Owners of small town gardens want the lawn kept short without doing it themselves, and without a machine that needs a dealer. They need a robotic lawn mower for up to 250 m². It works inside a buried boundary wire, is set up from a phone and returns to its station to charge. It runs most days from spring to autumn, in sun, rain, dust and wet clippings, and it meets trees, toys and feet.

The brand sells online. The mower travels by courier in one carton, is carried by one person, and some come back. A returned machine must be fit for resale after hosing down, new blades and fresh outer parts, without its sealed electronics being opened. It is a middle-priced product, so cost matters at every piece, but not at the expense of safety.

The maker is an injection moulder with a small press shop. Its large moulds have straight slides but no short-stroke lifters. Assembly is by hand with simple tools.

| Need | Target or limit |
|---|---|
| Yearly volume | 100,000 |
| Lawn; slope | 250 m²; 25 % |
| Work per charge | 1.1 h at 20 W average, 18 V supply |
| Cutting width | at least 140 mm |
| Cutting height | from 25 mm or lower to 45 mm or higher |
| Length × width × height | at most 600 × 400 × 250 mm |
| Mass | at most 7 kg |
| Water | electronics IPX5 |
| Safety (EN 50636-2-107) | blades stopped within 2 s of lifting or a stop command |
| Hand loads | 200 N on the stop control, 150 N on the rear of the machine |
| Existing station | 28 V, 1.3 A; two sprung contacts 40 mm apart, 103 mm above the ground, on a tongue 60 mm wide and 20 mm high |

# The design

**What the lawn asks**

I start with the slope. At 6.1 kg the mower weighs 60 N. A 25 % slope pulls back with 14.5 N, and I allow 6 N for drag in the grass. Two driven wheels of 98 mm radius share that: 20.5 × 0.098 / 2 = 1.0 N m each. I want twice that as a continuous rating, for tufts and for speeding up.

At 36 rpm such a wheel runs at 0.37 m/s. With a 160 mm cut it sweeps 0.16 × 0.37 × 3,600 = 213 m² in an hour, before overlap. Several charges a day then cover 250 m² more than once. The energy is 20 W × 1.1 h = 22 Wh.

**Which end drives**

I compare two layouts: driven wheels at the rear with two casters in front, or driven wheels in front with one caster at the tail. Over a 20 mm root, a 32 mm radius caster needs a push of 2.5 times its load, but a 98 mm wheel only 0.76 times. The big wheels should meet the root first and pull the light tail after them. One caster also costs less than two. So the wide end leads on two driven wheels, steered by their difference in speed, and the narrow tail trails. The battery stands ahead of the axle to keep weight on the driven wheels.

**A dry box under a loose skin**

If the outer body were also the watertight housing, every scuffed return would mean opening the electronics. I separate them. A sealed chassis carries everything, and a body shell floats over it on four rubber posts, 15 mm across and 25 long. The shell is then also the bumper: a magnet under its nose moves past a Hall sensor inside the chassis.

I estimate 14 N/mm for the four posts. Even with the shell's own mass counted, the mower stops from full speed in 0.37 × √(6.1 / 14,000) = 7.7 mm, and the shell has about 8 mm of travel backward. On an estimate that is too close, so the posts' stiffness has to be measured. If the wheels keep pushing, the shell meets ribs on the centre panel. Sideways and forward it has up to 3 mm. That limits the stop button, which stands inside the shell's trim ring. With its curved edge 2 mm further out, the ring would come within 1 mm of it, closest at the rounded corners if the shell is pushed sideways too, and moulding scatter could jam it. As drawn, about 2 mm remain.

The shell's wall is widest at a belt and rolls in again toward the hem. A core can't leave downward past that, and this shop has no short-stroke lifters. I mould a nose and a tail, whose cores leave lengthwise, and join them over the wheel arches, where little wall is left to show a seam. Four screws under the top cover hold the lap. The cover snaps on with six tabs, so a new one takes no tools.

The chassis is a tub that opens downward, closed by a lid. The roof has no long joint for rain to stand on. A 4 mm EPDM sponge cord lies in a 5 mm channel, and the lid's 2.25 mm tongue leaves it 2.75 mm, a squeeze of 31 %. Twelve screws stand outside the cord. A membrane vent lets the air breathe.

**Cutting without a heavy blow**

A rigid steel bar of 160 × 40 × 2 mm weighs 100 g and holds 8 J at 2,500 rpm, all of it behind one blow. A pivoting razor blade weighs 2.6 g, holds 0.4 J and folds back. I use three on a 126 mm disc.

The motor drives the disc directly: 25 W at 2,500 rpm is 0.095 N m. With about 2 × 10⁻⁴ kg m² turning, it runs up in 2 × 10⁻⁴ × 262 / 0.09 = 0.6 s, and I expect shorted windings to brake it in about the same time.

For cutting height, a knob on top would need a moving seal in the roof and would have to lift the motor. I let the disc slide instead. Its sleeve of glass-filled nylon runs on an acetal column 35 mm across, a cross pin drives it, and two sprung balls hold it at 20, 35 or 50 mm. With 10 N on each ball, it takes about 23 N to slip a step, before friction. The price is that the owner reaches under the mower to set it, so it must be switched off first. I leave about 12 mm round and above the disc's rim for the fingers.

**The wheel drives**

Each drive is a bought 42 mm brushless motor with a 100:1 planetary gearbox: 0.03 N m × 100 × 0.7 = 2.1 N m, rated 2 and 4 at peak. The two stand in line across the tub with 20 mm between their rear ends, which sets the tub's width.

A moulded PA6-GF30 housing outside each wall holds the gearbox, two 6901 bearings and a lip seal. The tread's middle lies 26 mm outboard of the outer bearing, and the bearings' centres are 8 mm apart. With 30 N on the wheel, the outer one carries 30 × 34 / 8 = 128 N, and a side push of 15 N at the tread adds 15 × 98 / 8 = 184 N. Together that is 312 N, well below this size's static rating of over 1,000 N. The housing screws go into blind bosses, and an O-ring under each head seals its hole in the housing.

**Caster and lift sensing**

The caster stem is one 7.94 mm stainless rod, bent three times. A hand on the tail, over the rear posts, puts about 150 N on it. Its crank is 34 mm wide: 150 × 34 / 49 mm³ = 104 MPa, about 120 with the twist, against a yield of about 200 for 304.

The stem also slides in its two bushes. Off the lawn it drops 10 mm by its own weight, and after 5 mm a magnet on its top lets go of a Hall switch. That brakes the cutter without the controller. The stop button works the same way, by a magnet sensed through the closed roof. It brakes all motors, and the motor supply opens 1.5 s later. Turned over to set the cutting height, the mower lets its stem slide back. That alone would free the cutter, a danger if the owner forgot to switch off. Lifting or tilting therefore trips the stop button's latch too: the brakes stay on, the motor supply opens 1.5 s later, and the start key closes it only with the mower on its wheels.

**Supply and leads**

Five 18650 cells give 18 V × 2.1 Ah = 38 Wh against the 22 needed, which leaves room for ageing and the way home. Charging at 21 V and 1.5 A gives the pack 32 W. The station's 36 W cover that only if the charger is about 90 % efficient, which has to be measured.

The main board lies under the roof with its power sockets facing down. Each motor has one tied bundle. The contacts and the lift sensor share a ready-made lead with a moulded grommet, whose 20 mm hole passes the plug. The keypad's flat tail hangs in a drip loop and enters on a chimney 7 mm above the roof.

**Making and building it**

At 100,000 a year, steel moulds pay for all eighteen plastic pieces. What the sun sees is mostly ASA. The drive wheels are PP-GF30, and the disc, which takes the strikes, is PA6-GF30. Blades and contacts are stamped, and the cutter's hub is sawn from an aluminium profile.

The tub is built upside up first: panel, stop button and tail carrier. Then come the drives, boards, battery and leads from below, the seal, and the lid with its motor. The cutting head, shell, cover and wheels follow. For resale, the cover unsnaps, the wheels come off with one nut each, four screws free the shell and three screws free the blades. A battery change is slower: twelve screws in the lid, one in the retainer and a carefully reseated cord.

**Check against the brief**

- Size: met, 520 × 341 × 220 mm of 600 × 400 × 250, the width measured over the wheel caps.
- Mass: met, 6.1 of 7 kg.
- Cutting width and height: met, 160 mm for 140; 20 to 50 mm for 25 to 45.
- Work per charge: met on paper, 38 Wh for 22.
- Work on most days of the season: not shown; the pack's charge cycles and the wear of gears and seals have to be worked out.
- Lawn of 250 m²: to be tested, since overlap depends on the garden.
- Slope: met in torque, 1.0 of 2 N m. Grip is to be tested: with 70 % of the weight in front, 41 N square to the slope, less the 14.5 × 0.1 / 0.3 = 5 N that a climb shifts to the caster if the weight lies 0.1 m up, the tread needs a friction of at least 20.5 / 36 = 0.57, which is doubtful on wet grass. So the drive wheels have few, tall studs to bite into the turf: 30 each, 8 mm tall, where 3 mm would hardly reach through the grass. They stand on a rim of only 90 mm radius, since in a bump the arch already closes to within 1 mm of the studs' circle. Pull tests must show whether their height is enough; if not, more weight must go forward. A soft lawn may show their marks.
- IPX5: to be tested, above all at the rim and shaft seals.
- Blade stop in 2 s: 0.6 s estimated; to be tested, with the scatter of the Hall switches.
- Feet: protection not shown. The blades run as low as 20 mm, inside a guard that ends at 36 mm and is open at the rear, and under a hem at 33 to 55 mm. If the standard's foot probe reaches them, the guard must come lower and close at the rear.
- Hand loads: the stem, with the hand over the rear posts, holds by the sum above. The button's stalk takes up to 200 × 55 / 38 = 290 N on 33 mm², 9 MPa where ASA bears about 40. A hand on the tail's very end, the tail carrier and the roof, which may need ribs under the stalk, are to be tested.
- Station: met in its sizes, with contacts 40 mm apart, 94 to 115 mm above the ground, and a window of 72 × 27 mm for the tongue of 60 × 20.
- Boundary wire and phone: coils and a radio are on the boards; their range is to be tested.
- Outer parts changed without opening the electronics: met for shell, cover, ring and wheels; missed for the centre panel, whose keypad is plugged in inside the tub. The keypad needs a sealed plug on the roof, under the panel, at the cost of a connector and one more seal to test. I have to work out how its flat tail can end watertight in such a plug, and how both fit into the 27 mm between chimney and panel.
- Carton drops: to be tested. Cost: not costed.

Two weak spots remain. The cutter motor sits in ASA, so I buy it with a 75 °C cut-out and rest it when that trips. If it trips often in full sun, the seat needs a plastic that bears more heat, and the motor a cut-out set higher to match. The seam over the arches can be seen.

The model that follows doesn't have the keypad's sealed plug yet. That holds up its release, since the brief asks for it.

design.py (build123d, millimetres) builds the pieces and their assembly, and ends with product, the parts list, where each made piece names the folder of its shop programs. Its other words: bodies: what moves as one, the first standing still; joins: how the copies of a body hold; joints: a tree, each at 0 in the pose drawn; holds_by: the pair that keeps a setting, or hand, or load; lifted: off the floor for this move; stops: copies that meet at the end of a range; couples: gears, screws, belts and cables; followers: pushed along until they touch; rolls: how it runs on the floor; springs: their two ends; cables: drawn only; order: each copy with the way it comes from, and how far; show: about six seconds of the product at work; along: threaded on before the wire is fixed; yearly: how many are made in a year; spec: the ratings, loads, sizes and flows of such a product; drives: what moves each axis; tools: tool points with their payload; unit: two parts of one bought reducer or screw. Part 1 of 3:

FILE: design.py
"""Robot lawn mower for 250 m2: two driven front wheels, a tail caster and a disc with three pivoting blades.

x points to the nose, y to the mower's left, z up. The origin lies on the lawn under the middle of the drive axle.
"""
import math
from bisect import bisect
from functools import cache
from itertools import accumulate, pairwise

from build123d import *


# ---- Axes
AXLE_Z = 98  # also the wheel's radius over its studs
WHEEL_Y = 132  # inner face of the wheel's hub
DISC_X = -65
CUT_HEIGHT, CUT_STEP, CUT_OVERRUN = 35, 15, 0.3  # three settings: 20, 35 and 50; the stops lie just past the end detents
CASTER_X, CASTER_TRAIL, CASTER_R = -276, 22, 32
RIGHT_WHEEL_ANGLE, LEFT_WHEEL_ANGLE = -78, -87
WALL, DRAFT, PRESS = 3, 1, 0.08  # PRESS: interference in a moulded seat

# ---- Skin: half outlines in plan (x, y) from nose to tail, and side lines (x, z)
PLAN = ((170, 0), (166, 40), (156, 80), (141, 110), (121, 135), (100, 149), (55, 159), (0, 161), (-55, 159), (-105, 153), (-135, 146), (-180, 134), (-240, 118), (-296, 94), (-336, 53), (-350, 0))
COVER_EDGE = ((159, 0), (152, 54), (132, 95), (102, 123), (54, 141), (0, 147), (-50, 146), (-85, 140), (-113, 131), (-161, 120), (-217, 100), (-256, 67), (-274, 33), (-279, 0))
RING_OUTSIDE = ((92, 0), (85, 28), (59, 53), (9, 63), (-70, 66), (-140, 64), (-195, 56), (-226, 37), (-240, 0))
RING_INSIDE = ((60, 0), (54, 21), (34, 38), (0, 46), (-70, 50), (-140, 49), (-190, 43), (-216, 28), (-227, 0))
SPINE = ((-290, 213), (-230, 216), (-150, 216), (-60, 211), (30, 200), (100, 181), (160, 151))
CROWN = ((-290, 12), (-180, 18), (-70, 22), (60, 24), (160, 7))  # the back's fall at y = 100
HUMP_X, HUMP_Y, HUMP_Z, HUMP_R, HUMP_FALL, HUMP_BLEND = -6, 145, 217, 112, 31, 20  # HUMP_FALL: 70 inboard
FOCUS_X, FOCUS_RUN, SPOKES = -85, 110, 72  # all outlines are read along the same fan of spokes

# ---- Body shell. Its wall is barrelled all round, so its core leaves lengthwise, and it is moulded as a nose and a tail that meet over the arches
# x, height of the belt, inset and height of the shoulder, height of the step under the cover's edge
FLANK = ((-350, 168, 9, 191, 8), (-300, 164, 8, 185, 9), (-240, 154, 7, 176, 9), (-180, 142, 7, 170, 6), (-135, 130, 9, 168, 2), (-105, 120, 12, 170, 0), (-80, 112, 12, 185, 0), (-45, 110, 10, 203, 0),
         (0, 110, 10, 211, 0), (35, 110, 10, 207, 0), (62, 108, 10, 196, 0), (85, 106, 10, 179, 0), (103, 104, 10, 159, 0), (123, 104, 9, 146, 0), (170, 108, 5, 143, 0))
SHOULDER_R, DECK_DEPTH, STEP_RUN = 4.6, 7.5, 16  # DECK_DEPTH: under the cover's top
HEM_Z, HEM_ROLL, HEM_CURL = 33, 7, (3.5, 14)  # from belt to hem the wall rolls in by HEM_ROLL; over its last 14 it curls in by 3.5 more
HEM = ((-365, 56), (-310, 51), (-250, 44), (-190, 37), (-140, HEM_Z))
NOSE_HEM = ((118, HEM_Z), (126, 35), (135, 39), (144, 43), (153, 44))
ARCH_X, ARCH_Z, ARCH_R, ARCH_Y = -2, 93, 110, 166  # ARCH_Y: the wall at the arch's crown
ARCH_TOE, FENDER = (6, 2.5), (20, 70)  # the angle by which the arch turns in, ahead of its crown and behind it; width of the fender's swell, and where it has died out
LIP_WIDTH, LIP_HEIGHT, LIP_R = 5.4, 4, 2.8  # the rolled lip round each arch
BUMPER, BUMPER_HOLLOWS = (50, 70, 81, 101, 112), (4, 4)  # heights of the ridges and of the hollows between them; depth of the hollows
BUMPER_FADE, BUMPER_DROOP = (70, 128), 12
# The tail: under the crease the valance tucks in, and under the valance's hem lies the scoop. Both turn down into the leg behind the arch
CREASE = ((-365, 163), (-290, 156), (-230, 146), (-180, 135), (-130, 124), (-60, 118), (60, 118))
VALANCE_HEM = ((-365, 131), (-290, 124), (-230, 110), (-180, 96), (-130, 86), (-60, 84), (60, 84))
TUCK, CREASE_LEG, SCOOP_LEG, SCOOP_EDGE = 15, -132, -150, 12  # TUCK: an angle; the legs' x; the height over which the hem rolls into the scoop
# x, inset of the scoop's waist, inset and height of the ledge under it
SCOOP = ((-365, 14, 3, 81), (-300, 15, 2, 75), (-245, 17, 3, 67), (-205, 17, 4, 62), (-170, 16, 8, 58), (-130, 17, 15, 56), (-60, 17, 15, 56), (60, 17, 15, 56))
# The ribs' feet, their angle and their width behind and ahead of the crest; how high the ledge's cove runs up between them and on them; their share of the ledge's width
SCALLOPS, SCALLOP_LEAN, SCALLOP_WIDTH, SCALLOP_RISE, SCALLOP_SHARE = (-209, -252, -294), 30, (8, 22), (11, 54), 0.75
LAP, LAP_WALL, LAP_PLAY, SEAM_GAP, LAP_SCREWS, LAP_SEAT = (26, 68, 138), 2.6, 0.2, 0.1, (96, 124), (10, 2.6)  # the nose's tongue under the tail's deck: its length and where it lies in y; the screws' y; width and depth of their seats
DOCK_WINDOW = (72, 89, 116)  # width, sill and head

# ---- Top cover, and the deck under it
GLUE_GAP, GATE_GAP = 0.1, 0.65  # GATE_GAP: round the trim ring and the wheel trims, so that the stub of a gate has room
COVER_WALL, COVER_RIM, RING_WALL, RING_LEDGE, RING_DEPTH = 2.6, 4.4, 2, 6, 7
DECK_MARGIN = 7  # of the deck's opening, round the trim ring's inside
TABS = ((128, 50, 148), (-50, 88, 190), (-204, 66, 191))  # x, y and pocket floor of the cover's snap tabs
TAB_WIDTH, TAB_THICK, TAB_WINDOW, TAB_CATCH, TAB_TIP, TAB_PLAY = 16, 2.2, 8, 0.6, 5.5, 0.3
MOUNTS = ((100, 80, 124), (-244, 40, 171))  # x, y and foot of the rubber posts that carry the shell
MOUNT_HEIGHT, MOUNT_D, MOUNT_THREAD, MOUNT_CUP, TOWER_TOP = 25, 15, (4, 0.7, 4), 2, 2.6  # the thread's size, pitch and depth
MOUNT_SCREW = 6  # its length: it ends short of the bottom of the type C buffer's closed thread
# The four posts give 14 N/mm: they stop the chassis from full speed within 6.5 mm, and from the half speed of reversing and turning within 3
BUMP_TRAVEL, BUMP_SIDE, BUMP_SAG = 8, 3, 2  # the shell's way to its stops: backward, sideways or forward, and downward
BUMP_RIBS = (0, 35, 85, 112)  # the spokes on which the stops lie
GATE_PADS = {"nose": (7, 137, 211.2), "tail": (-248, 0, 211.2)}  # a flat for each half's sprue, under the cover
DECK_WINDOWS = ((120, 16, 22), (142, 12, 22))  # x, length, width
BUMP_MAGNET_X, BUMP_MAGNET_Z = 100, 157
BUMP_MAGNET, STOP_MAGNET, LIFT_MAGNET, MAGNET_PLAY = (10, 5), (6, 6), (8, 3), 0.2

# ---- Tail carrier: the chassis' bracket for caster, lift sensor, rear posts and charging contacts
CARRIER, CARRIER_Z, CARRIER_RIM, CARRIER_WALL = ((-157, 108), (-246, 84), (-314, 31)), 114, 22, 2.8  # half outline, deck, depth of the rim
CARRIER_WELLS, CARRIER_SEAT_Z, CARRIER_RIB_X, CARRIER_STOP_Y = ((-168, 96), (-236, 70)), 78, -232, 44
CARRIER_STOP = (3.2, 0.5)  # thickness and corner of the ribs that stop the shell before its trim ring reaches the stop button
CONTACT_Y, CONTACT_WIDTH, CONTACT_THICK, CONTACT_FOOT, CONTACT_LEG = 20, 14, 0.8, 27, 21
CONTACT_SCREW, CONTACT_PEG, CONTACT_PEG_HOLE, PEG_HEIGHT, CONTACT_BEND, CONTACT_CORNER = -12, -21.5, 3.2, 2, 1, 2  # the holes lie along the foot

# ---- Chassis
TUB = ((122, 20), (66, 84), (-98, 84), (-222, 62))  # half outline of the wall at the rim
TUB_CORNER, RIM_Z, ROOF_Z = 16, 60, 168
NOSE_SLOPE = ((62, ROOF_Z), (122, 136))
CHANNEL_WIDTH, CHANNEL_DEPTH, CHANNEL_LIP, CORD_D, TONGUE_WIDTH, TONGUE_HEIGHT = 4.4, 5, 2, 4, 2.8, 2.25
EARS = ((116, 48), (58, 98), (-52, 98), (-135, 91), (-200, 79), (-236, 42))
EAR_D, EAR_HEIGHT, EAR_PLATE = 18, 17, 3
PLATFORM_Z, RECESS_R, GUARD_Z = 42, 86, 36
DISH_R, DISH_Z, COLLAR_Z = 75, 69, 59  # at its highest the disc has 12.5 of room round and above its rim, for the fingers that set it
VENT_X, VENT_D, PITS = 98, 12, ((66, 52),)
WELL_D, CUTTER_Z = 48, 112  # CUTTER_Z: the cutter motor's face
GROMMET_Z, GROMMET_HOLE, GROMMET_NECK = 132, 20, 21.6  # the tail lead's hole in the rear wall passes its plug
GROMMET_PANEL, GROMMET_SQUEEZE = 1.5, 0.3
CHARGE_WIRE, SENSOR_WIRE, WIRE_PITCH = 2, 3, 4.5
CHIMNEY, ROOF_SPRUE_X = 7, -50  # the keypad's tail enters this high above the roof; the sprue is cut off level with it
TAIL_X, TAIL_Y, TAIL_SLOT, TAIL_SIZE = -88, 14, (6, 20), (0.3, 13)  # where the keypad's flat tail enters the roof

# ---- Wheel drive
PAD_Y = 84.2  # the motor housing's seat on the side wall
HOUSING_X, HOUSING_Z, HOUSING_END, HOUSING_WALL, HOUSING_SPIGOT, HOUSING_SPIGOT_Y = 68, 58, 128, 2.6, 46.6, 68
HOUSING_SCREWS = (24, 20)
GASKET_SIZE, GASKET_CORNER, GASKET_HOLE, GASKET_EYE, GASKET_THICK, GASKET_GAP = (69, 59), 8, 47, 9.6, 1.5, 1.2
MOTOR_D, GEARBOX_Y, GEARBOX_LENGTH, CAN_LENGTH, GEAR_RATIO, GEARBOX_PCD = 42, 104, 40, 50, 100, 36
SHAFT_D, SHAFT_FLATS, HUB_LENGTH = 12, 9, 18
WHEEL_BEARING, WHEEL_SPACER, WHEEL_SEAL = (12, 24, 6), (12.1, 15, 2), (12, 25, 7)  # 6901; bore, outside, width
RIM_R, RIM_START, RIM_MIDDLE, RIM_ROUND, RIM_WALL = 90, 2, 11, 5, 3.4  # heights are counted from the hub's inner face
STUDS, STUD_LENGTH, STUD_WIDTH = 15, 7, (3.6, 2.2)  # in each of the two rows; the width at root and tip
RIM_GROOVE = (83.5, 1.2, 0.7)  # radius, width and depth of the line between face and rim
DOME_R, DOME_TOP, TRIM_THICK, TRIM_SUNK, CAP_THICK = 440, 36.8, 2, 1.4, 2.3  # DOME_TOP: of the trim
NOTCHES = 5
TRIM_LOBES, CAP_LOBES = (80, 46, 7.5, 4), (75, 31.5, 13, 1.5)  # radius, foot of a notch, its half width, corner
CUP_R, CATCH_R, CATCH_Z, CAP_PEG = 26, 24.2, 25, (58, 36, 4)  # CAP_PEG: radius, angle, diameter

# ---- Cutter
CUTTER_LENGTH, CUTTER_SHAFT, CUTTER_PILOT, CUTTER_PCD, CUTTER_SEAL = 46, 10, 14, 34, (10, 19, 7)
HUB_Z, HUB_HEIGHT, HUB_SCREWS, HUB_TURN, HUB_EAR, HUB_BOSS, HUB_WEB = 75.5, 14, 10, 35, 8, 13, 7
HUB_THREAD, HUB_CHAMFER, HUB_BORE, HUB_FLATS, HUB_PLAY, HUB_WASHER = (3, 0.5), 0.2, 8, 7, (0.04, 0.15), (3.2, 9, 0.8)  # the play of the round and over the flats
COLUMN_D, COLUMN_Z, COLUMN_TOP, COLUMN_WALL, DETENT_Z, CROSS_PIN_Z = 35, 53, 91, 2.5, 68.5, 59.5
BALL_D, DETENT_HOLE, DETENT_SPRING, CROSS_PIN, PIN_SLOT = 6, 4.5, (5.5, 0.7), (4, 40), 4.6
DISC_R, DISC_Z, DISC_WALL, SLEEVE_BORE, SLEEVE_TOP = 63, 3, 2.5, 36, 55  # heights are counted from the blades
GUIDES, GUIDE_WIDTH, GUIDE_PLAY = 8, 2.2, 0.15  # narrow lands in the sleeve, on which it slides; the play is on the diameter
BLADE_LENGTH, BLADE_WIDTH, BLADE_THICK, BLADE_EYE, BLADE_HOLE, BLADE_BEVEL = 35, 18, 0.6, 8, 6.2, 20
BLADE_CORNER, BLADE_LAND = 0.8, 0.1
BLADE_R = 52.5  # gives the tip circle of 160

# ---- Caster
STEM_D, STEM_BEND, STEM_TOP, STEM_KNEE, STEM_SIDE, STEM_END = 8, 12, 134, 74, 34, -18.5
STEM_ROD = 7.94  # 5/16 in bright rod, which slides freely in the pressed-in bushes of 8
CASTER_WIDTH, CASTER_HUB, STEM_PIN, WASHER = 32, 28, (3, 12), (8.4, 16, 1.6)
BUSH, BUSH_FLANGE, BUSH_Z = (8.08, 10, 7.5), (15, 1), 94  # bore, outside and length with the flange; BUSH_Z: the foot of their tower
CASTER_DROP, CAP_D, CAP_ROOF = 10, 12.6, 1.6  # lifted off the lawn, the caster falls by its own weight until the magnet's cap lands on the upper bush
SENSOR, SENSOR_Z, SENSOR_SCREWS, SENSOR_FLANGE = (19, 28, 6), 141, (11, 8), 3  # the screws' place is counted from the stem

# ---- Panel, keypad and stop button
PANEL_GAP, PANEL_BACK, PANEL_WALL = 4, -184, 2.4
PANEL_LINE = ((-195, 211), (-139, 209), (-90, 205), (-20, 199.5), (25, 194), (70, 185))
PANEL_EARS = ((-120, 57), (8, 54))
KEYPAD_X, KEYPAD_Z, KEYPAD_D, KEYPAD_THICK, KEYPAD_TAIL_X = -139, 210.5, 76, 0.8, -117
KEYPAD_NOTCH = (3, 2)  # depth and width; a nib of the panel stands in it and sets the keypad's angle
STOP_PIVOT, STOP_PIN, STOP_TRAVEL, STOP_ARM_Y = (-166, 197), (4, 88), 7, 26
STOP_FRONT, STOP_BASE_Z, STOP_CREST, STOP_HEEL_Z = -186, 211, (-191, 219), 214.5
STOP_STALK_X, STOP_STALK_Z, STOP_SENSOR_X, STOP_SPRING = -204, 173, -201, (19, 1.3)  # the spring's outside and wire
STOP_LOW_Z, STOP_ARM_Z, STOP_SIZE, STOP_WALL = 192, 203, (35, 36), 2.2  # STOP_SIZE: leaves about 2 to the trim ring when the shell is at its stops

# ---- Battery and boards
BATTERY, BATTERY_X, BATTERY_Z = (32, 100, 70), 41.5, 88  # five 18650 cells side by side, with the protection board and its socket on them
RETAINER_SCREW_X, RETAINER_SEAT_Z, RETAINER_WALL = 69, 142, 2.2
BOARD_X, BOARD_SIZE, BOARD_Z, BOARD_THICK = -154, (120, 96), 157, 1.6  # BOARD_Z: the face toward the roof
BOARD_HOLES = ((27, 24), (27, -24), (-52, 40), (-52, -40))
# x and y on the board, rows of two pins at a pitch of 4.2
SOCKETS = {"left motor": (45, -39, 4), "right motor": (45, 39, 4), "cutter": (14, -39, 5), "battery": (18, 39, 2), "charge": (-34, -39, 3)}
SOCKET_PITCH, SOCKET_HEIGHT = 4.2, 12.8
KEYPAD_PLUG, RIBBON_PLUG, REAR_COIL = (56, -TAIL_Y), (53, 7), (-53, 29)
NOSE_BOARD_X = (84, 112)

# ---- Holes for thread-forming screws: pilot, clearance, boss
SCREW_42, SCREW_35 = (3.3, 4.6, 9), (2.8, 3.9, 7.5)

UP, DOWN, LEFT, RIGHT = (0, 0, 1), (0, 0, -1), (0, 1, 0), (0, -1, 0)


# ======== Features that many pieces share


def lean(height, draft=DRAFT):
    return abs(height) * math.tan(math.radians(draft))


def polar(radius, angle):
    return radius * math.cos(math.radians(angle)), radius * math.sin(math.radians(angle))


def paired(places):
    """Each place on the left side, and its twin on the right."""
    return [(x, side * y, *rest) for x, y, *rest in places for side in (1, -1)]


def facing(at, way):
    return Plane(at, z_dir=way).location


def post(at, d, length, way=UP, draft=DRAFT):
    """A round boss or core pin, d across at its start, that narrows by its draft (widens, if that is negative)."""
    plane = Plane(at, z_dir=way)
    return Solid.make_cone(d / 2, d / 2 - lean(length, draft), length, plane) if draft else Solid.make_cylinder(d / 2, length, plane)


def slab(x0, x1, y0, y1, z0, z1):
    return Solid.make_box(abs(x1 - x0), abs(y1 - y0), abs(z1 - z0), Plane((min(x0, x1), min(y0, y1), min(z0, z1))))


def rounded(points, radius):
    """A flat face through corners (x, y), rounded."""
    face = Face(Wire.make_polygon([(x, y, 0) for x, y in points]))
    return face.fillet_2d(radius, face.vertices()) if radius else face


def tapered(face, z0, z1, draft=DRAFT):
    """The face raised from z0 to z1, narrowing by its draft."""
    face = face if face.normal_at().Z * (z1 - z0) > 0 else -face
    return Solid.extrude_taper(face.moved(Pos(0, 0, z0)), (0, 0, z1 - z0), draft) if draft else Solid.extrude(face.moved(Pos(0, 0, z0)), (0, 0, z1 - z0))


def pad(x, y, length, width, z0, z1, radius=0, draft=DRAFT, turn=0):
    """A rib or block, length x width at z0, that narrows toward z1."""
    corners = [(a * length / 2, b * width / 2) for a, b in ((1, 1), (-1, 1), (-1, -1), (1, -1))]
    return tapered(rounded(corners, radius), z0, z1, draft).moved(Pos(x, y) * Rot(0, 0, turn))


def turned(profile, x=0, y=0):
    """A ring or round body from its profile (radius, z)."""
    return Solid.revolve(Face(Wire.make_polygon([(r, 0, z) for r, z in profile])), 360, Axis.Z).moved(Pos(x, y))


def across(*lines, reach=250):
    """A side profile drawn right across the mower. Each line is a list of (x, z): a spline, or straight if it has two points."""
    runs = [[Vector(x, -reach, z) for x, z in line] for line in lines]
    edges = [Edge.make_spline(run) if len(run) > 2 else Edge.make_line(*run) for run in runs]
    edges += [Edge.make_line(a[-1], b[0]) for a, b in zip(runs, runs[1:] + runs[:1]) if (a[-1] - b[0]).length > 1e-6]
    return Solid.extrude(Face(Wire(edges)), (0, 2 * reach, 0))


def lengthwise(x, length, corners):
    """A prism along x, from its corners (y, z)."""
    return Solid.extrude(Face(Wire.make_polygon([(x - length / 2, y, z) for y, z in corners])), (length, 0, 0))


def shifted(line, dx, dz):
    return [(x + dx, z + dz) for x, z in line]


def curve(rows, level=False):
    """A smooth cubic through rows (t, value); level: flat at both ends."""
    ts, values = zip(*rows)
    steps = [b - a for a, b in zip(ts, ts[1:])]
    rates = [(b - a) / h for a, b, h in zip(values, values[1:], steps)]
    slopes = [0.0] * len(ts)
    for _ in range(40):
        for i in range(1, len(steps)):
            slopes[i] = (steps[i] * (3 * rates[i - 1] - slopes[i - 1]) + steps[i - 1] * (3 * rates[i] - slopes[i + 1])) / (2 * (steps[i - 1] + steps[i]))
        if not level:
            slopes[0], slopes[-1] = (3 * rates[0] - slopes[1]) / 2, (3 * rates[-1] - slopes[-2]) / 2

    def at(t):
        i = min(max(bisect(ts, t) - 1, 0), len(steps) - 1)
        u = (t - ts[i]) / steps[i]
        return (1 - u) ** 2 * ((1 + 2 * u) * values[i] + u * steps[i] * slopes[i]) + u * u * ((3 - 2 * u) * values[i + 1] + (u - 1) * steps[i] * slopes[i + 1])

    return at


def ease(value, start, end):
    u = min(max((value - start) / (end - start), 0), 1)
    return u * u * (3 - 2 * u)


def least(a, b, blend):
    """The smaller of the two, with a blend of that width where they cross."""
    return min(a, b) - max(blend - abs(a - b), 0) ** 3 / (6 * blend**2)


def most(a, b, blend):
    return -least(-a, -b, blend)


def solve(function, low, high):
    """Where a rising function passes zero."""
    for _ in range(40):
        middle = (low + high) / 2
        low, high = (low, middle) if function(middle) > 0 else (middle, high)
    return low


# ======== The skin: outlines on a fan of spokes, lofted ring by ring

FAN = [180 * k / SPOKES for k in range(SPOKES + 1)]


def on_spoke(angle, reach, z=0):
    x, y = polar(reach, angle)
    return Vector(FOCUS_X + polar(FOCUS_RUN, angle)[0] + x, y, z)


@cache
def outline(rows):
    """How far an outline lies out along each spoke."""
    angles = [solve(lambda a: a - math.degrees(math.atan2(y, x - on_spoke(a, 0).X)), 0, 180) for x, y in rows]
    return curve([(a, (Vector(x, y) - on_spoke(a, 0)).length) for a, (x, y) in zip(angles, rows)], level=True)


plan, cover_edge, ring_outside, ring_inside = map(outline, (PLAN, COVER_EDGE, RING_OUTSIDE, RING_INSIDE))
spine, crown, panel_line = curve(SPINE), curve(CROWN), curve(PANEL_LINE)
belt_z, shoulder_inset, shoulder_z, step_height = [curve([(row[0], row[i]) for row in FLANK]) for i in range(1, 5)]
waist_inset, ledge_inset, ledge_z = [curve([(row[0], row[i]) for row in SCOOP]) for i in range(1, 4)]
crease_z, valance_z, tail_hem, nose_hem = map(curve, (CREASE, VALANCE_HEM, HEM, NOSE_HEM))


def top(x, y):
    """Height of the top cover: a crowned back that blends into a hump over each wheel."""
    back = spine(x) - crown(x) * (y / 100) ** 2
    hump = HUMP_Z - (x - HUMP_X) ** 2 / (2 * HUMP_R) - HUMP_FALL * ((HUMP_Y - abs(y)) / 70) ** 2
    return (back + hump + math.hypot(back - hump, HUMP_BLEND)) / 2


def under_top(angle, reach, depth=0):
    """A profile point (reach, z) that lies depth under the cover's top."""
    point = on_spoke(angle, reach)
    return reach, top(point.X, point.Y) - depth


def hoop(points):
    """The two edges of a closed line through the left half's points and their mirror images. One that starts off the centre line is shut by a straight."""
    twins = [Vector(p.X, -p.Y, p.Z) for p in points]
    if points[0].Y > 1:
        run = points + twins[-2::-1]
        return [Edge.make_spline(run, parameters=list(range(len(run)))), Edge.make_line(twins[0], points[0])]
    return [Edge.make_spline(run, [(0, run[1].Y, 0), (0, -run[-2].Y, 0)], parameters=list(range(len(run))), scale=False) for run in (points, twins[::-1])]


def skinned(profile, fan=FAN, capped=True):
    """A solid from profile(angle): a chain of bands, each a list of (reach, z) that is lofted smooth. The chain closes on itself, or ends in two flat caps."""
    profiles = [profile(angle) for angle in fan]
    bands = [[hoop([on_spoke(angle, *p[b][k]) for angle, p in zip(fan, profiles)]) for k in range(len(band))] for b, band in enumerate(profiles[0])]
    faces = [face for band in bands for edges in zip(*band) for face in Shell.make_loft([Wire([edge]) for edge in edges]).faces()]
    return Solid(Shell(faces + ([Face(Wire(bands[0][0])), Face(Wire(bands[-1][-1]))] if capped else [])))


def between(a, b, share):
    return tuple(p + (q - p) * share for p, q in zip(a, b))


def bend(start, corner, end, count=4):
    """A band that rounds the corner."""
    return [between(between(start, corner, k / count), between(corner, end, k / count), k / count) for k in range(count + 1)]


def chained(*bands):
    """The bands, with straight ones put in where they don't meet."""
    chain = []
    for band in bands:
        if chain and math.dist(chain[-1][-1], band[0]) > 1e-6:
            chain.append([chain[-1][-1], band[0]])
        chain.append(band)
    return [band for band in chain if len(band) > 1]


def steps(start, end, count):
    return [start + (end - start) * k / count for k in range(count + 1)]


def hem_z(x):
    return tail_hem(x) if x < HEM[-1][0] else nose_hem(min(x, NOSE_HEM[-1][0])) if x > NOSE_HEM[0][0] else HEM_Z


def curl(x, z):
    depth, height = HEM_CURL
    return depth * max(1 - (z - hem_z(x)) / height, 0) ** 2


def barrel(x, z):
    """How far the plain wall lies inside the plan: it is widest at the belt, leans in to the shoulder and rolls in to the hem."""
    inset, end = (shoulder_inset(x), shoulder_z(x)) if z > belt_z(x) else (HEM_ROLL, HEM_Z)
    return inset * ((z - belt_z(x)) / (end - belt_z(x))) ** 2


def bumper_levels(spot):
    droop = BUMPER_DROOP * ease(spot.Y, 40, 150)
    return [BUMPER[0], *[z - droop for z in BUMPER[1:]]]


def nose_inset(spot, z):
    """The bumper: the wall rolls into each hollow, and leaves it toward a sharp ridge."""
    levels, hollow = bumper_levels(spot), 0
    for low, middle, high, depth in zip(levels[::2], levels[1::2], levels[2::2], BUMPER_HOLLOWS):
        if low < z < high:
            hollow = depth * (ease(z, low, middle) if z < middle else 1 - ((z - middle) / (high - middle)) ** 2)
    return barrel(spot.X, z) + curl(spot.X - HEM_ROLL, z) + hollow * (1 - ease(spot.Y, *BUMPER_FADE))


def tail_inset(spot, z, ribs=1):
    """The valance, and under it the scoop: a waist that sweeps out to the ledge in a cove, which three broad ribs divide into scallops. ribs: the share of their height."""
    x, above = spot.X, z - ledge_z(spot.X)
    valance = barrel(x, z) + math.tan(math.radians(TUCK)) * most(least(crease_z(x) - z, CREASE_LEG - x, 40), 0, 4)
    ahead = [x - foot - lean(max(above, 0), SCALLOP_LEAN) for foot in SCALLOPS]
    rib = sum(math.exp(-(way / SCALLOP_WIDTH[way > 0]) ** 2) for way in [min(ahead[0], 0), *ahead[1:]])  # the first rib runs on into the plain skirt
    rise = SCALLOP_RISE[0] + (SCALLOP_RISE[1] - SCALLOP_RISE[0]) * ribs * rib
    cove = sum(share * (1 - max(1 - most(above, 0, 9) / (1.5 * height), 0) ** 3) for share, height in ((SCALLOP_SHARE, rise), (1 - SCALLOP_SHARE, SCALLOP_RISE[0])))
    skirt = ledge_inset(x) + (waist_inset(x) - ledge_inset(x)) * cove + HEM_ROLL / 2 * (min(above, 0) / (ledge_z(x) - hem_z(x))) ** 2
    scoop = ease(least(valance_z(x) - z, (SCOOP_LEG - x) * 0.8, 30), -2, SCOOP_EDGE - 2)
    return valance + (skirt - valance) * scoop + curl(x, z)


def arch_y(x):
    return ARCH_Y - lean(x - ARCH_X, ARCH_TOE[0] if x > ARCH_X else ARCH_TOE[1])


def on_wall(angle, z, inset):
    """A point of the wall's outside. Round the arch the wall swells out into a fender."""
    point = on_spoke(angle, plan(angle) - inset(on_spoke(angle, plan(angle)), z), z)
    away, (width, end) = max(math.hypot(point.X - ARCH_X, z - ARCH_Z) - ARCH_R - LIP_WIDTH, 0), FENDER
    swell = (1 + (away / width) ** 2) ** -1.5 * (1 - ease(away, 0, end)) * ease(point.Y, 100, 135)
    return point + Vector(0, (arch_y(point.X) - point.Y) * swell, 0)


def shell_section(angle, inset, levels, rows):
    """The outside along one spoke, as bands of points: the wall between its levels, the shoulder, the ledge, the step under the cover's edge, and the deck."""
    x, edge = on_spoke(angle, plan(angle)).X, cover_edge(angle)
    on_deck = lambda reach, depth=0: on_spoke(angle, *under_top(angle, reach, DECK_DEPTH + depth))
    corner, foot = on_wall(angle, shoulder_z(x), inset), on_deck(edge - 2, step_height(x))
    down, inward = (on_wall(angle, corner.Z - 4, inset) - corner).normalized(), (foot - corner).normalized()
    half = math.radians(180 - down.get_angle(inward)) / 2
    slope = (shoulder_z(x + 1) - shoulder_z(x - 1)) / 2 * math.sin(math.radians(angle))
    leg = SHOULDER_R * math.sin(half) / math.cos(half) ** 2 + 0.5 + 3 * min(slope, 0) ** 2
    levels = [hem_z(x) - 4, *levels, corner.Z + leg * down.Z * math.hypot(1, slope)]
    wall = [[on_wall(angle, z, inset) for z in steps(low, high, count)] for low, high, count in zip(levels, levels[1:], rows)]
    start, end = wall[-1][-1], corner + inward * min(leg, 0.8 * (foot - corner).length)
    shoulder = [a + (b - a) * (k / 4) for k, (a, b) in enumerate(zip(steps(start, corner, 4), steps(corner, end, 4)))]
    step = [on_deck(edge - 2 - STEP_RUN * u, step_height(x) * (1 + math.cos(math.pi * u)) / 2) for u in steps(0, 1, 6)]
    return [*wall, shoulder, steps(end, foot, 3), step, [on_deck(reach) for reach in steps(edge - 2 - STEP_RUN, ring_inside(angle), 8)]]


def nose_section(angle, depth):
    return shell_section(angle, nose_inset, bumper_levels(on_spoke(angle, plan(angle))), (6, 4, 4, 4, 4, 14))


def tail_section(angle, depth):
    """The inside has lower ribs than the outside, so that the core can leave."""
    x = on_spoke(angle, plan(angle)).X
    return shell_section(angle, lambda spot, z: tail_inset(spot, z, 1 - depth / 10), (valance_z(x) - SCOOP_EDGE, crease_z(x)), (20, 18, 14))


TAIL_FAN = [*range(56, 92, 2), *range(92, 150), *range(150, 180, 3)]  # closer over the scallops
HALVES = {"nose": (nose_section, [*range(-78, 79, 2)]), "tail": (tail_section, [*TAIL_FAN, 180, *[360 - angle for angle in TAIL_FAN[::-1]]])}  # each half's sections and spokes


@cache
def shell_net(half, depth):
    """The half's sections from one side round to the other, depth under the outside."""
    section, fan = HALVES[half]
    left = {angle: section(angle, depth) for angle in fan if 0 <= angle <= 180}
    cuts = [0, *accumulate(len(band) - 1 for band in left[fan[len(fan) // 2]])]
    lines = {angle: [bands[0][0]] + [point for band in bands for point in band[1:]] for angle, bands in left.items()}
    net = [lines.get(angle) or [Vector(p.X, -p.Y, p.Z) for p in lines[-angle % 360]] for angle in fan]
    way = lambda line, k: sum(((b - a).normalized() for a, b in pairwise(line[max(k - 1, 0):k + 2])), Vector())
    rings = list(zip(*net))
    rings = [[point - way(ring, i).cross(way(net[i], k)).normalized() * depth for i, point in enumerate(ring)] for k, ring in enumerate(rings)] if depth else rings
    return [rings[a:b + 1] for a, b in pairwise(cuts)]


@cache
def shell_skin(half, depth):
    """The half as a full solid, depth under its outside. It runs on past the hem, the seam and the deck's opening."""
    bands = shell_net(half, depth)
    floor = [Vector(p.X, p.Y, 15 + depth) for p in bands[0][0]]
    eye = [Vector(0.9 * p.X + 0.1 * ARCH_X, 0.75 * p.Y, 206 - depth) for p in bands[-1][-1]]
    loops = [[[Edge.make_spline(list(ring), parameters=HALVES[half][1]), Edge.make_line(ring[-1], ring[0])] for ring in band] for band in ([floor, bands[0][0]], *bands, [bands[-1][-1], eye])]
    faces = [face for band in loops for edges in zip(*band) for face in Shell.make_loft([Wire([edge]) for edge in edges]).faces()]
    return Solid(Shell(faces + [Face(Wire(loops[0][0])), Face(Wire(loops[-1][-1]))]))


def deck_z(x, y):
    return top(x, y) - DECK_DEPTH


def on_half(half, places):
    """Those of the places, left and right, that lie on this half of the shell."""
    return [place for place in paired(places) if (place[0] > ARCH_X) == (half == "nose")]


def lap_seats():
    """Where the heads of the lap's screws lie, on the left side."""
    x = ARCH_X - LAP[0] / 2
    return [(x, y, round(deck_z(x, y) - LAP_SEAT[1], 1)) for y in LAP_SCREWS]


def lap_pockets(depth):
    return [post((x, y, z - depth), LAP_SEAT[0] + 2 * depth, 20, draft=-10) for x, y, z in paired(lap_seats())]


def deck_pockets(half, depth):
    """The hollows in the deck for the rubber posts, the cover's tabs and the lap's screws, grown by depth."""
    posts = [post((x, y, foot + MOUNT_HEIGHT + WALL - depth), 24 + 2 * depth, 45, draft=-6) for x, y, foot in on_half(half, MOUNTS)]
    flare = lean(30, 10)
    tabs = [pad(x, y, 27 + 2 * (depth + flare), 12 + 2 * (depth + flare), floor - depth + 30, floor - depth, 4 + depth + flare, 10) for x, y, floor in on_half(half, TABS)]
    return posts + tabs + (lap_pockets(depth) if half == "tail" else [])


def own_side(half):
    """All that lies on this half's side of the seam."""
    way = 1 if half == "nose" else -1
    return slab(ARCH_X + way * SEAM_GAP / 2, way * 400, -200, 200, 0, 250)


def shell_form(half, depth):
    """Half of the body shell as a full solid, depth under its outside."""
    return (shell_skin(half, depth) & own_side(half)).cut(*deck_pockets(half, depth))


def hollowed(outside, inside):
    """The wall between two full forms that end in the seam."""
    ends = [form.faces().filter_by(Plane.YZ).sort_by(SortBy.AREA)[-1] for form in (outside, inside)]
    return Solid(Shell([*ends[0].cut(ends[1]).faces(), *[face for form, end in zip((outside, inside), ends) for face in form.faces() if face != end]]))


def below_hem(rise=0):
    """All that lies under the shell's lower edge."""
    tail, nose = shifted(HEM, 0, rise), shifted(NOSE_HEM, 0, rise)
    return across(tail, nose, [(230, nose[-1][1]), (230, -60)], [(-410, -60), (-410, tail[0][1])])


def arch_cutter(side, start=144, length=30):
    return post((ARCH_X, side * start, ARCH_Z), 2 * ARCH_R - 2 * lean(ARCH_Y - start), length, (0, side, 0), -DRAFT)


def arch_rings(half, arc, corners, wrap):
    """This half's share of a ring round each arch. Its section is an arc and corners (radius, height over the wall); it ends wrap degrees under the arch's middle."""
    start, toe = (-100, ARCH_TOE[0]) if half == "nose" else (180 - wrap, -ARCH_TOE[1])
    with BuildPart(mode=Mode.PRIVATE) as ring:
        with BuildSketch(Plane.XZ):
            with BuildLine():
                ThreePointArc(*arc)
                Polyline(arc[-1], *corners, arc[0])
            make_face()
        revolve(axis=Axis.Z, revolution_arc=100 + wrap)
    left = ring.part.moved(Pos(ARCH_X, ARCH_Y, ARCH_Z) * Rot(0, 0, -toe) * Rot(-90, 0, 0) * Rot(0, 0, start)) & own_side(half)
    return [left, left.mirror(Plane.XZ)]


def on_lip(radius, turn):
    """A point that lies radius from the middle of the lip's roll."""
    out, up = polar(radius, turn)
    return ARCH_R + LIP_WIDTH - LIP_R - 0.4 + out, LIP_HEIGHT - LIP_R + up


def arch_lips(half):
    roll = [on_lip(LIP_R, turn) for turn in (170, 90, 20)]
    return arch_rings(half, roll, [(ARCH_R + LIP_WIDTH + 0.8, -1.6), (ARCH_R - 4, -1.6), (ARCH_R - 4, roll[0][1])], 38)


def lip_hollows(half):
    """They core the lips out from behind."""
    cove = [(ARCH_R + 0.8 + out, up - 1.1) for out, up in (polar(1.9, turn) for turn in (90, 50, 10))]
    return arch_rings(half, cove, [(ARCH_R + 3.1, -4.5), (ARCH_R - 2, -4.5), (ARCH_R - 2, cove[0][1])], 36)


def deck_opening():
    """The trim ring's inside, grown by the deck's margin. It leans by 3 degrees, where the steel shuts."""

    def profile(angle):
        reach, z = under_top(angle, ring_inside(angle) + DECK_MARGIN, DECK_DEPTH + WALL / 2)
        return [[(reach + lean(z - 165, 3), 165), (reach - lean(218 - z, 3), 218)]]

    return skinned(profile)


def tab_slot(x, y, floor):
    """The slot for one of the cover's tabs; a nose on its outer side enters the tab's window."""
    side = math.copysign(1, y)
    inner, outer, nose = y - side * (TAB_THICK / 2 + 1.3), y + side * (TAB_THICK / 2 + 0.2), y + side * (TAB_THICK / 2 - TAB_CATCH - 0.2)
    half, catch = TAB_WIDTH / 2 + 0.4, TAB_WINDOW / 2 - 0.5
    corners = [(-half, inner), (half, inner), (half, outer), (catch, outer), (catch, nose), (-catch, nose), (-catch, outer), (-half, outer)]
    return tapered(rounded([(x + a, b) for a, b in corners], 0), floor - 5, floor + 1, 0)


def post_cup(x, y, z, way):
    """A low rim with a lead-in, which centres the end of a rubber post."""
    r = MOUNT_D / 2
    return turned([(r + 0.1, z - way), (r + 2.2, z - way), (r + 2.1, z + way * MOUNT_CUP), (r + 1.1, z + way * MOUNT_CUP), (r + 0.15, z + way * 0.8)], x, y)


def magnet_tube():
    """A tube under the deck's nose that holds the magnet of the bump and lift sensor."""
    height, seat, floor = 25, (BUMP_MAGNET[0] + MAGNET_PLAY) / 2, BUMP_MAGNET_Z + BUMP_MAGNET[1]
    tube = post((BUMP_MAGNET_X, 0, BUMP_MAGNET_Z), 2 * seat + 3, height, draft=-0.6)
    return tube.cut(turned([(0, BUMP_MAGNET_Z), (seat + 0.06, BUMP_MAGNET_Z), (seat, floor), (seat - 0.7, floor), (seat - 0.95, BUMP_MAGNET_Z + height), (0, BUMP_MAGNET_Z + height)], BUMP_MAGNET_X))


def shell_outside(half):
    """The half as a full solid, with the arches' lips and the gate pad."""
    return shell_form(half, 0).fuse(*arch_lips(half), post(GATE_PADS[half], 5, 3.6, DOWN, -10))


def shell_inside(half):
    """Its hollow, into which the seats of the rubber posts and the magnet's tube hang."""
    cups = [post_cup(x, y, foot + MOUNT_HEIGHT, -1) for x, y, foot in on_half(half, MOUNTS)]
    return shell_form(half, WALL).fuse(*lip_hollows(half)).cut(*cups, *([magnet_tube()] if half == "nose" else []))


def deck_holes(half):
    """The opening, screw holes and snap slots in the half's deck; the nose has two windows too."""
    holes = [post((x, y, foot + MOUNT_HEIGHT), MOUNT_THREAD[0] + 0.5, WALL) for x, y, foot in on_half(half, MOUNTS)] + [tab_slot(*place) for place in on_half(half, TABS)]
    windows = [pad(x, 0, length + 1, width + 1, deck_z(x, 0) - 12, deck_z(x, 0) + 8, 3.5, 3) for x, length, width in DECK_WINDOWS]
    return [deck_opening(), *holes, *(windows if half == "nose" else [post((x, y, z - WALL), SCREW_42[1], WALL) for x, y, z in paired(lap_seats())])]


def lap_band(depth, x0, x1, grow=0):
    """All that lies depth under the deck, along the seam on the left side."""

    def under(x, y):
        return Vector(x, y, deck_z(x, y) - depth * math.hypot(1, deck_z(x + 0.5, y) - deck_z(x - 0.5, y), deck_z(x, y + 0.5) - deck_z(x, y - 0.5)))

    lines = [[under(x, y) for y in steps(LAP[1] - grow, LAP[2] + grow, 10)] for x in steps(x0, x1, 3)]
    return Solid.make_loft([Wire([Edge.make_spline(line), *Wire.make_polygon([line[-1], (line[-1].X, line[-1].Y, -grow), (line[0].X, line[0].Y, -grow), line[0]], close=False).edges()]) for line in lines])


def lap_tongue():
    """The nose's left tongue. It lies under the tail's deck, and its two cups centre the tail's pockets. A boss under each takes a screw."""
    pilot, _, boss = SCREW_42
    near, far, root = WALL + LAP_PLAY, WALL + LAP_PLAY + LAP_WALL, ARCH_X + SEAM_GAP / 2
    seats = [(x, y, z - WALL) for x, y, z in lap_seats()]
    with BuildPart(mode=Mode.PRIVATE) as tongue:
        add(lap_band(near, ARCH_X - LAP[0], root + 1, -0.5).cut(*lap_pockets(near)))
        add(lap_band(WALL - 0.8, root, root + LAP_WALL))
        add(lap_band(far, ARCH_X - LAP[0] - 3, root + 6, 3).cut(*lap_pockets(far)), mode=Mode.SUBTRACT)
        add([post(at, boss, 15.5, DOWN) for at in seats])
        add([post(at, pilot + 0.1, 13.8, DOWN, 0.5) for at in seats], mode=Mode.SUBTRACT)
    return tongue.part


def make_nose_shell():
    """The front half of the floating bumper shell, with the bumper's ridges."""
    tongue = lap_tongue()
    with BuildPart() as nose:
        add(hollowed(shell_outside("nose"), shell_inside("nose")))
        add([arch_cutter(1), arch_cutter(-1), below_hem(), *deck_holes("nose")], mode=Mode.SUBTRACT)
        add([tongue, tongue.mirror(Plane.XZ)])
    return nose.part


def dock_window():
    """The station's tongue reaches the charging contacts through this window in the tail's waist."""
    width, sill, head = DOCK_WINDOW
    return pad(0, 0, head - sill, width, 0, 120, 5, -DRAFT).moved(facing((CARRIER[-1][0] + 2, 0, (sill + head) / 2), (-1, 0, 0)))


def make_tail_shell():
    """The rear half of the floating bumper shell: deck, flank, valance and scalloped skirt in one skin."""
    with BuildPart() as tail:
        add(hollowed(shell_outside("tail"), shell_inside("tail")))
        add([arch_cutter(1), arch_cutter(-1), below_hem(), dock_window(), *deck_holes("tail")], mode=Mode.SUBTRACT)
    return tail.part


def cover_profile(angle):
    edge, seat = cover_edge(angle), ring_outside(angle) + GATE_GAP
    at = lambda reach, depth: under_top(angle, reach, depth)
    sheet = lambda start, end, depth: [at(start + (end - start) * k / 8, depth) for k in range(9)]
    rim = at(edge, 0)[1]
    ledge, ledge_under = RING_WALL + GLUE_GAP, RING_WALL + GLUE_GAP + 2.1
    return chained(sheet(seat, edge - 4, 0), bend(at(edge - 4, 0), (edge, rim), (edge, rim - 3)), [(edge, rim - COVER_RIM)], [(edge - 2, rim - COVER_RIM)], sheet(edge - 5, seat + 5, COVER_WALL),
                   [at(seat + 2, ledge_under), at(seat - RING_LEDGE, ledge_under)], [at(seat - RING_LEDGE, ledge), at(seat - 0.1, ledge)], [at(seat, 0)])


def cover_tabs():
    """The snap tabs, which reach up to the middle of the cover's wall."""

    def profile(angle):
        edge, seat = cover_edge(angle) - 4, ring_outside(angle) + 3
        return chained([(edge, 120)], [under_top(angle, edge + (seat - edge) * k / 8, COVER_WALL / 2) for k in range(9)], [(seat - 25, 205)])

    def tab(x, y, floor):
        side, tip = math.copysign(1, y), floor - WALL - TAB_TIP
        lead_in = lengthwise(x, TAB_WIDTH + 2, [(y, tip), (y + side * 1.5, tip), (y + side * 1.5, tip + 6)])
        return pad(x, y, TAB_WIDTH + 6.6, TAB_THICK + 0.4, floor + 30, floor, draft=0.55).fuse(pad(x, y, TAB_WIDTH, TAB_THICK - 0.18, floor, tip, draft=2).cut(lead_in))

    under = skinned(profile)
    return [tab(*place) & under for place in paired(TABS)]


def tab_window(x, y, floor, reach=4):
    """Its sill slopes by 30 degrees, so that a firm pull frees the tab."""
    side, sill, nose = math.copysign(1, y), floor - WALL - TAB_PLAY, TAB_THICK / 2 - TAB_CATCH - 0.2
    corners = [(-2, sill), (nose, sill), (nose + 0.85, sill - 0.5), (reach, sill - 0.5), (reach, floor + 0.6), (-2, floor + 0.6)]
    return lengthwise(x, TAB_WINDOW, [(y + side * out, z) for out, z in corners])


def make_top_cover():
    """The light grey cover with a hump over each wheel. Six tabs stand on the deck's pockets and snap in their slots."""
    with BuildPart() as cover:
        add(skinned(cover_profile, capped=False))
        add(cover_tabs())
        add([tab_window(*place) for place in paired(TABS)], mode=Mode.SUBTRACT)
    return cover.part


def ring_profile(angle):
    outer, inner = ring_outside(angle), ring_inside(angle)
    at = lambda reach, depth: under_top(angle, reach, depth)
    face = [at(outer + (inner + 2 - outer) * k / 3, -0.2 - 0.5 * k / 3) for k in range(4)]
    under = [at(inner + 2.1 + (outer - inner - 2.1) * k / 3, RING_WALL) for k in range(4)]
    return chained(face, bend(face[-1], at(inner, -0.7), at(inner - 0.1, 1.5)), [at(inner - 0.4, RING_DEPTH), at(inner + 1.7, RING_DEPTH)], under, face[:1])


def make_trim_ring():
    """The turquoise ring that lines the cover's opening."""
    with BuildPart() as ring:
        add(skinned(ring_profile, capped=False))
    return ring.part


def contact_place(side):
    """The inside corner of a charging contact, with x pointing outward."""
    return Pos(CARRIER[-1][0] - 0.8, side * CONTACT_Y, CARRIER_Z) * Rot(0, 0, 180)


def sensor_screws():
    return [(CASTER_X + SENSOR_SCREWS[0], side * SENSOR_SCREWS[1]) for side in (1, -1)]


def carrier_face(depth):
    """The tail carrier's outline, set in by depth. Its hollow runs out at the front."""
    half = [(CARRIER[0][0] + 4 * depth, CARRIER[0][1] + 1.08 * depth), *CARRIER[1:]]
    outline = rounded(half + [(x, -y) for x, y in half[::-1]], 4).outer_wire()
    return Face(outline.offset_2d(-depth) if depth else outline)


def carrier_form(depth):
    """The tail carrier's tray as a full solid, depth under its outside."""
    return tapered(carrier_face(depth), CARRIER_Z - CARRIER_RIM - depth / 3, CARRIER_Z - depth)


def carrier_stop(side):
    """A rib behind the tray, which the tail's waist meets at the end of the shell's way forward."""
    thick, corner = CARRIER_STOP
    waist = lambda angle: on_spoke(angle, plan(angle) - waist_inset(on_spoke(angle, plan(angle)).X) - WALL)
    tip, (x0, y0), (x1, y1) = waist(solve(lambda angle: CARRIER_STOP_Y + thick / 2 - corner - waist(angle).Y, 150, 180)).X + BUMP_SIDE, *CARRIER[1:]
    root = x0 + (x1 - x0) * (CARRIER_STOP_Y - y0) / (y1 - y0) + 3
    return pad((tip + root) / 2, side * CARRIER_STOP_Y, root - tip, thick, CARRIER_Z - CARRIER_RIM, CARRIER_Z - 1, corner)

def make_tail_carrier():
    """A ribbed tray behind the tub. It carries the caster's bushes, the lift sensor, two rubber posts and the charging contacts"""
    _, clearance, _ = SCREW_42
    pilot, _, boss = SCREW_35
    under, seat = CARRIER_Z - CARRIER_WALL, (BUSH[1] - PRESS) / 2
    contacts = [[(contact_place(side) * Pos(along, 0)).position for side in (1, -1)] for along in (CONTACT_SCREW, CONTACT_PEG)]
    towers, end = paired(MOUNTS[1:]), CARRIER[-1][0]
    ribs = [pad(*place, under + 1, BUSH_Z + 2, draft=0.6) for place in ((CASTER_X, 0, 1.9, 124), ((end + CARRIER_RIB_X) / 2, 0, CARRIER_RIB_X - end, 1.9), (CARRIER_RIB_X, 0, 1.9, 2 * CARRIER_WELLS[1][1]))]
    with BuildPart() as carrier:
        add([carrier_form(0), carrier_stop(1), carrier_stop(-1)])
        add(carrier_form(CARRIER_WALL), mode=Mode.SUBTRACT)
        # Under the deck: ribs, screw wells, the bushes' tower and bosses for the contacts
        add(ribs[0].fuse(*ribs[1:]) & carrier_form(CARRIER_WALL / 2))
        add(tapered(tub_face(1.5), 80, 130, 0.6), mode=Mode.SUBTRACT)
        add([post((x, y, CARRIER_SEAT_Z), 15, under + 1 - CARRIER_SEAT_Z, draft=-2) for x, y in paired(CARRIER_WELLS)])
        add([post((CASTER_X, 0, BUSH_Z), BUSH_FLANGE[0], under + 1 - BUSH_Z, draft=-DRAFT)] + [post(at, boss, 15, DOWN) for at in contacts[0]])
        # On it: towers for the posts, pillars for the sensor, and a peg for each contact
        add([post((x, y, CARRIER_Z), 24, z - CARRIER_Z, draft=2) for x, y, z in towers])
        add([post_cup(*at, 1) for at in towers] + [post((x, y, CARRIER_Z), boss + 0.9, SENSOR_Z - CARRIER_Z) for x, y in sensor_screws()])
        add([post(at, CONTACT_PEG_HOLE - 0.2, PEG_HEIGHT, draft=3) for at in contacts[1]])
        # Hollows and holes, and a seat with a lead-in for each bush
        add([post((x, y, under), 19, z - under - TOWER_TOP, draft=2) for x, y, z in towers] + [post((x, y, z - TOWER_TOP), MOUNT_THREAD[0] + 0.5, TOWER_TOP) for x, y, z in towers], mode=Mode.SUBTRACT)
        add([post((x, y, CARRIER_SEAT_Z + WALL), 10.4, 40, draft=-2) for x, y in paired(CARRIER_WELLS)], mode=Mode.SUBTRACT)
        add([post((x, y, CARRIER_SEAT_Z), clearance, WALL, draft=-DRAFT) for x, y in paired(CARRIER_WELLS)], mode=Mode.SUBTRACT)
        add([post(at, pilot + 0.1, 13, DOWN, 0.5) for at in contacts[0]] + [post((x, y, SENSOR_Z), pilot + 0.1, 12, DOWN, 0.5) for x, y in sensor_screws()], mode=Mode.SUBTRACT)
        add([post((x, y, under), 4, SENSOR_Z - 14 - under) for x, y in sensor_screws()], mode=Mode.SUBTRACT)
        low, high = BUSH_Z + BUSH[2], CARRIER_Z - BUSH[2]
        add(turned([(0, BUSH_Z), (seat + 0.5, BUSH_Z), (seat, BUSH_Z + 0.5), (seat, low), (seat - 0.3, (low + high) / 2), (seat, high), (seat, CARRIER_Z - 0.5), (seat + 0.5, CARRIER_Z), (0, CARRIER_Z)], CASTER_X), mode=Mode.SUBTRACT)
    return carrier.part


def bump_way(angle):
    """How far the shell can move inward along that spoke."""
    return BUMP_SIDE + (BUMP_TRAVEL - BUMP_SIDE) * (1 - ease(angle, 15, 85))


def panel_edge(angle):
    """The panel's gap to the trim ring widens toward the nose, to leave the shell its way."""
    return ring_inside(angle) - PANEL_GAP - bump_way(angle) + BUMP_SIDE


def panel_form(depth):
    """The centre panel as a full solid, with the level seat of the keypad."""
    low = ROOF_Z - depth
    walls = skinned(lambda angle: [[(panel_edge(angle) - depth + 0.6 - lean(z - low), z) for z in (low, 215)]])
    walls = walls.cut(across([(PANEL_BACK + depth - 0.7, low - 1), (PANEL_BACK + depth, 216)], [(-300, 216), (-300, low - 1)]))
    sections = []
    for x in range(-195, 71, 24):
        z = panel_line(x) - depth
        sections.append(Wire([Edge.make_three_point_arc((x, -60, z - 3), (x, 0, z), (x, 60, z - 3)), *Wire.make_polygon([(x, 60, z - 3), (x, 60, 150), (x, -60, 150), (x, -60, z - 3)], close=False).edges()]))
    seat = Solid.make_cone(KEYPAD_D / 2 + 19 - depth / 2, KEYPAD_D / 2 + 1.6 - depth / 2, 11, Plane((KEYPAD_X, 0, KEYPAD_Z - 11 - depth * 1.15)))
    return walls & Solid.make_loft(sections).fuse(seat)


def panel_pin_holes():
    return [post((STOP_PIVOT[0], side * 38, STOP_PIVOT[1]), STOP_PIN[0], 60, (0, side, 0), 0) for side in (1, -1)]


def panel_notches():
    """For the stop button's arms. They lean by 3.5 degrees, where the steel shuts."""
    return [pad(PANEL_BACK + 1, side * STOP_ARM_Y, 9, 8.3, ROOF_Z, STOP_ARM_Z, draft=3.5) for side in (1, -1)]


def bump_rib(angle, side):
    """A stepped rib on the panel's wall, under the trim ring. The edge of the shell's deck meets its face under a kick, and its step under a hand's weight."""
    edge = ring_inside(angle) + DECK_MARGIN
    root, steps = panel_edge(angle) - 1.2, []
    for tip, height in ((edge - bump_way(angle) + 0.3, under_top(angle, edge, DECK_DEPTH + 1)[1]), (edge + 4, under_top(angle, edge + 4 + bump_way(angle), DECK_DEPTH + WALL + BUMP_SAG)[1])):
        middle = on_spoke(angle, (root + tip) / 2)
        steps.append(pad(middle.X, side * middle.Y, tip - root, 3.4, ROOF_Z, height, draft=0.6, turn=side * angle))
    return steps


def make_centre_panel():
    """The gloss black panel in the trim ring. It carries the keypad and the stop button's hinge pin, and ends the shell's travel."""
    with BuildPart() as panel:
        add(panel_form(0))
        add([step for angle in BUMP_RIBS for side in (1, -1) if angle or side > 0 for step in bump_rib(angle, side)])
        add([pad(x, y - math.copysign(5, y), 14, 24, ROOF_Z, ROOF_Z + EAR_PLATE, 5) for x, y in paired(PANEL_EARS)])
        add(panel_form(PANEL_WALL), mode=Mode.SUBTRACT)
        add(post((KEYPAD_X, 0, KEYPAD_Z - KEYPAD_THICK), KEYPAD_D + 0.4, 2, draft=-3), mode=Mode.SUBTRACT)
        add(pad(KEYPAD_X + KEYPAD_D / 2 + 0.6 - KEYPAD_NOTCH[0] / 2, 0, KEYPAD_NOTCH[0] + 0.8, KEYPAD_NOTCH[1] - 0.3, KEYPAD_Z - KEYPAD_THICK, KEYPAD_Z, draft=3))
        add(pad(KEYPAD_TAIL_X, TAIL_Y, 3, TAIL_SIZE[1] + 3, KEYPAD_Z - 5, KEYPAD_Z, 1, 0), mode=Mode.SUBTRACT)  # for the keypad's tail
        add([post((x, y, ROOF_Z), SCREW_35[1], EAR_PLATE, draft=-DRAFT) for x, y in paired(PANEL_EARS)], mode=Mode.SUBTRACT)
        add(panel_notches() + panel_pin_holes(), mode=Mode.SUBTRACT)
    return panel.part


def half_round(inset, z, front=0):
    """The stop button's outline, set in."""
    oval = Face(Wire([Edge.make_ellipse(STOP_SIZE[0] - inset, STOP_SIZE[1] - inset, Plane((STOP_FRONT, 0, z)))]))
    half = oval.cut(slab(STOP_FRONT - inset - front, 0, -60, 60, z - 1, z + 1)).faces()[0]
    corners = [v for v in half.vertices() if abs(v.Y) > 10]
    return half.fillet_2d(max(4 - inset / 4, 1), corners).outer_wire()


def button_form(depth):
    crest_x, crest_z = STOP_CREST
    base = Solid.make_loft([half_round(depth, STOP_LOW_Z - depth), half_round(depth + 0.4, STOP_BASE_Z - depth)], ruled=True)
    thumb = Solid.make_loft([half_round(2.6 + depth, STOP_BASE_Z - depth - 1), half_round(6.5 + depth, crest_z + 1 - depth, -1.5)], ruled=True)
    slope = across([(crest_x + 5, crest_z + 0.7 - depth), (crest_x - 35, STOP_HEEL_Z - 0.7 - depth)], [(crest_x - 35, 230), (crest_x + 5, 230)])
    raised = thumb.cut(slope)
    if not depth:
        raised = raised.fillet(1.6, raised.faces().sort_by(Axis.Z)[-1].edges())
    return base.fuse(raised)


def button_pin_holes():
    return [post((STOP_PIVOT[0], side * (STOP_ARM_Y - 2), STOP_PIVOT[1]), STOP_PIN[0] + 0.25, 60, (0, side, 0), 0) for side in (1, -1)]


def make_stop_button():
    """The half-round stop button. It hinges in the panel; the magnet in its stalk is sensed through the sealed roof."""
    arm_back, arm_front = STOP_FRONT - 1.5, STOP_PIVOT[0] + 5
    seat, floor, coil = (STOP_MAGNET[0] + MAGNET_PLAY) / 2, STOP_STALK_Z + STOP_MAGNET[1], STOP_SPRING[0] / 2 - STOP_SPRING[1]
    end = STOP_STALK_Z - 1.5
    stalk = [(seat, end), (4.5, end), (4.95, 220), (1.9, 220), (2.4, floor), (seat, floor)]
    # the stalk's end is slanted, so that it lands flat on the roof
    roof = slab(STOP_STALK_X - 20, STOP_STALK_X + 20, -20, 20, ROOF_Z - 10, ROOF_Z).rotate(Axis((STOP_PIVOT[0], 0, STOP_PIVOT[1]), RIGHT), -STOP_TRAVEL)
    # four fins carry the spring; below it they centre it, and taper into the stalk
    fins = [pad(STOP_STALK_X + a, b, reach - 3.8, thick, start, low, draft=0.55, turn=turn) for turn in range(0, 360, 90)
            for reach, thick, start, low in ((coil + 2.4, 2, 220, STOP_LOW_Z), (coil - 0.6, 1.4, STOP_LOW_Z, floor)) for a, b in [polar((reach + 3.8) / 2, turn)]]
    taper = turned([(4.4, floor), (coil + 1, floor), (coil + 1, STOP_LOW_Z - 3), (coil - 0.6, STOP_LOW_Z - 3)], STOP_STALK_X)
    fins = [fin.cut(taper) for fin in fins]
    # ribs carry the arms through to the back wall, and tie the stalk to them
    ribs = [pad(STOP_FRONT - 16, side * STOP_ARM_Y, 32, 2.1, 220, STOP_LOW_Z + 0.5, draft=0.55) for side in (1, -1)]
    ribs += [pad(STOP_STALK_X, side * (STOP_ARM_Y + 6) / 2, 1.7, STOP_ARM_Y - 6, 220, STOP_LOW_Z + 4, draft=0.55) for side in (1, -1)]
    with BuildPart() as button:
        add(button_form(0))
        add([pad((arm_back + arm_front) / 2, side * STOP_ARM_Y, arm_front - arm_back, 3.4, STOP_LOW_Z, STOP_ARM_Z) for side in (1, -1)])
        add(button_form(STOP_WALL), mode=Mode.SUBTRACT)
        add(turned(stalk, STOP_STALK_X).fuse(*fins) & button_form(STOP_WALL / 2).fuse(post((STOP_STALK_X, 0, end - 1), 24, 24, draft=0)))
        add(ribs[0].fuse(*ribs[1:]) & button_form(STOP_WALL / 2))
        add(button_pin_holes() + [roof], mode=Mode.SUBTRACT)
    return button.part


# ======== The sealed chassis


@cache
def tub_face(offset):
    """The chassis wall's outline at the rim, grown by offset."""
    face = rounded(list(TUB) + [(x, -y) for x, y in TUB[::-1]], TUB_CORNER)
    return Face(face.outer_wire().offset_2d(offset)) if offset else face


def roof_height(x, depth=0):
    (x0, z0), (x1, z1) = NOSE_SLOPE
    fall = (z0 - z1) / (x1 - x0)
    return z0 - (x - x0) * fall - depth * math.hypot(1, fall)
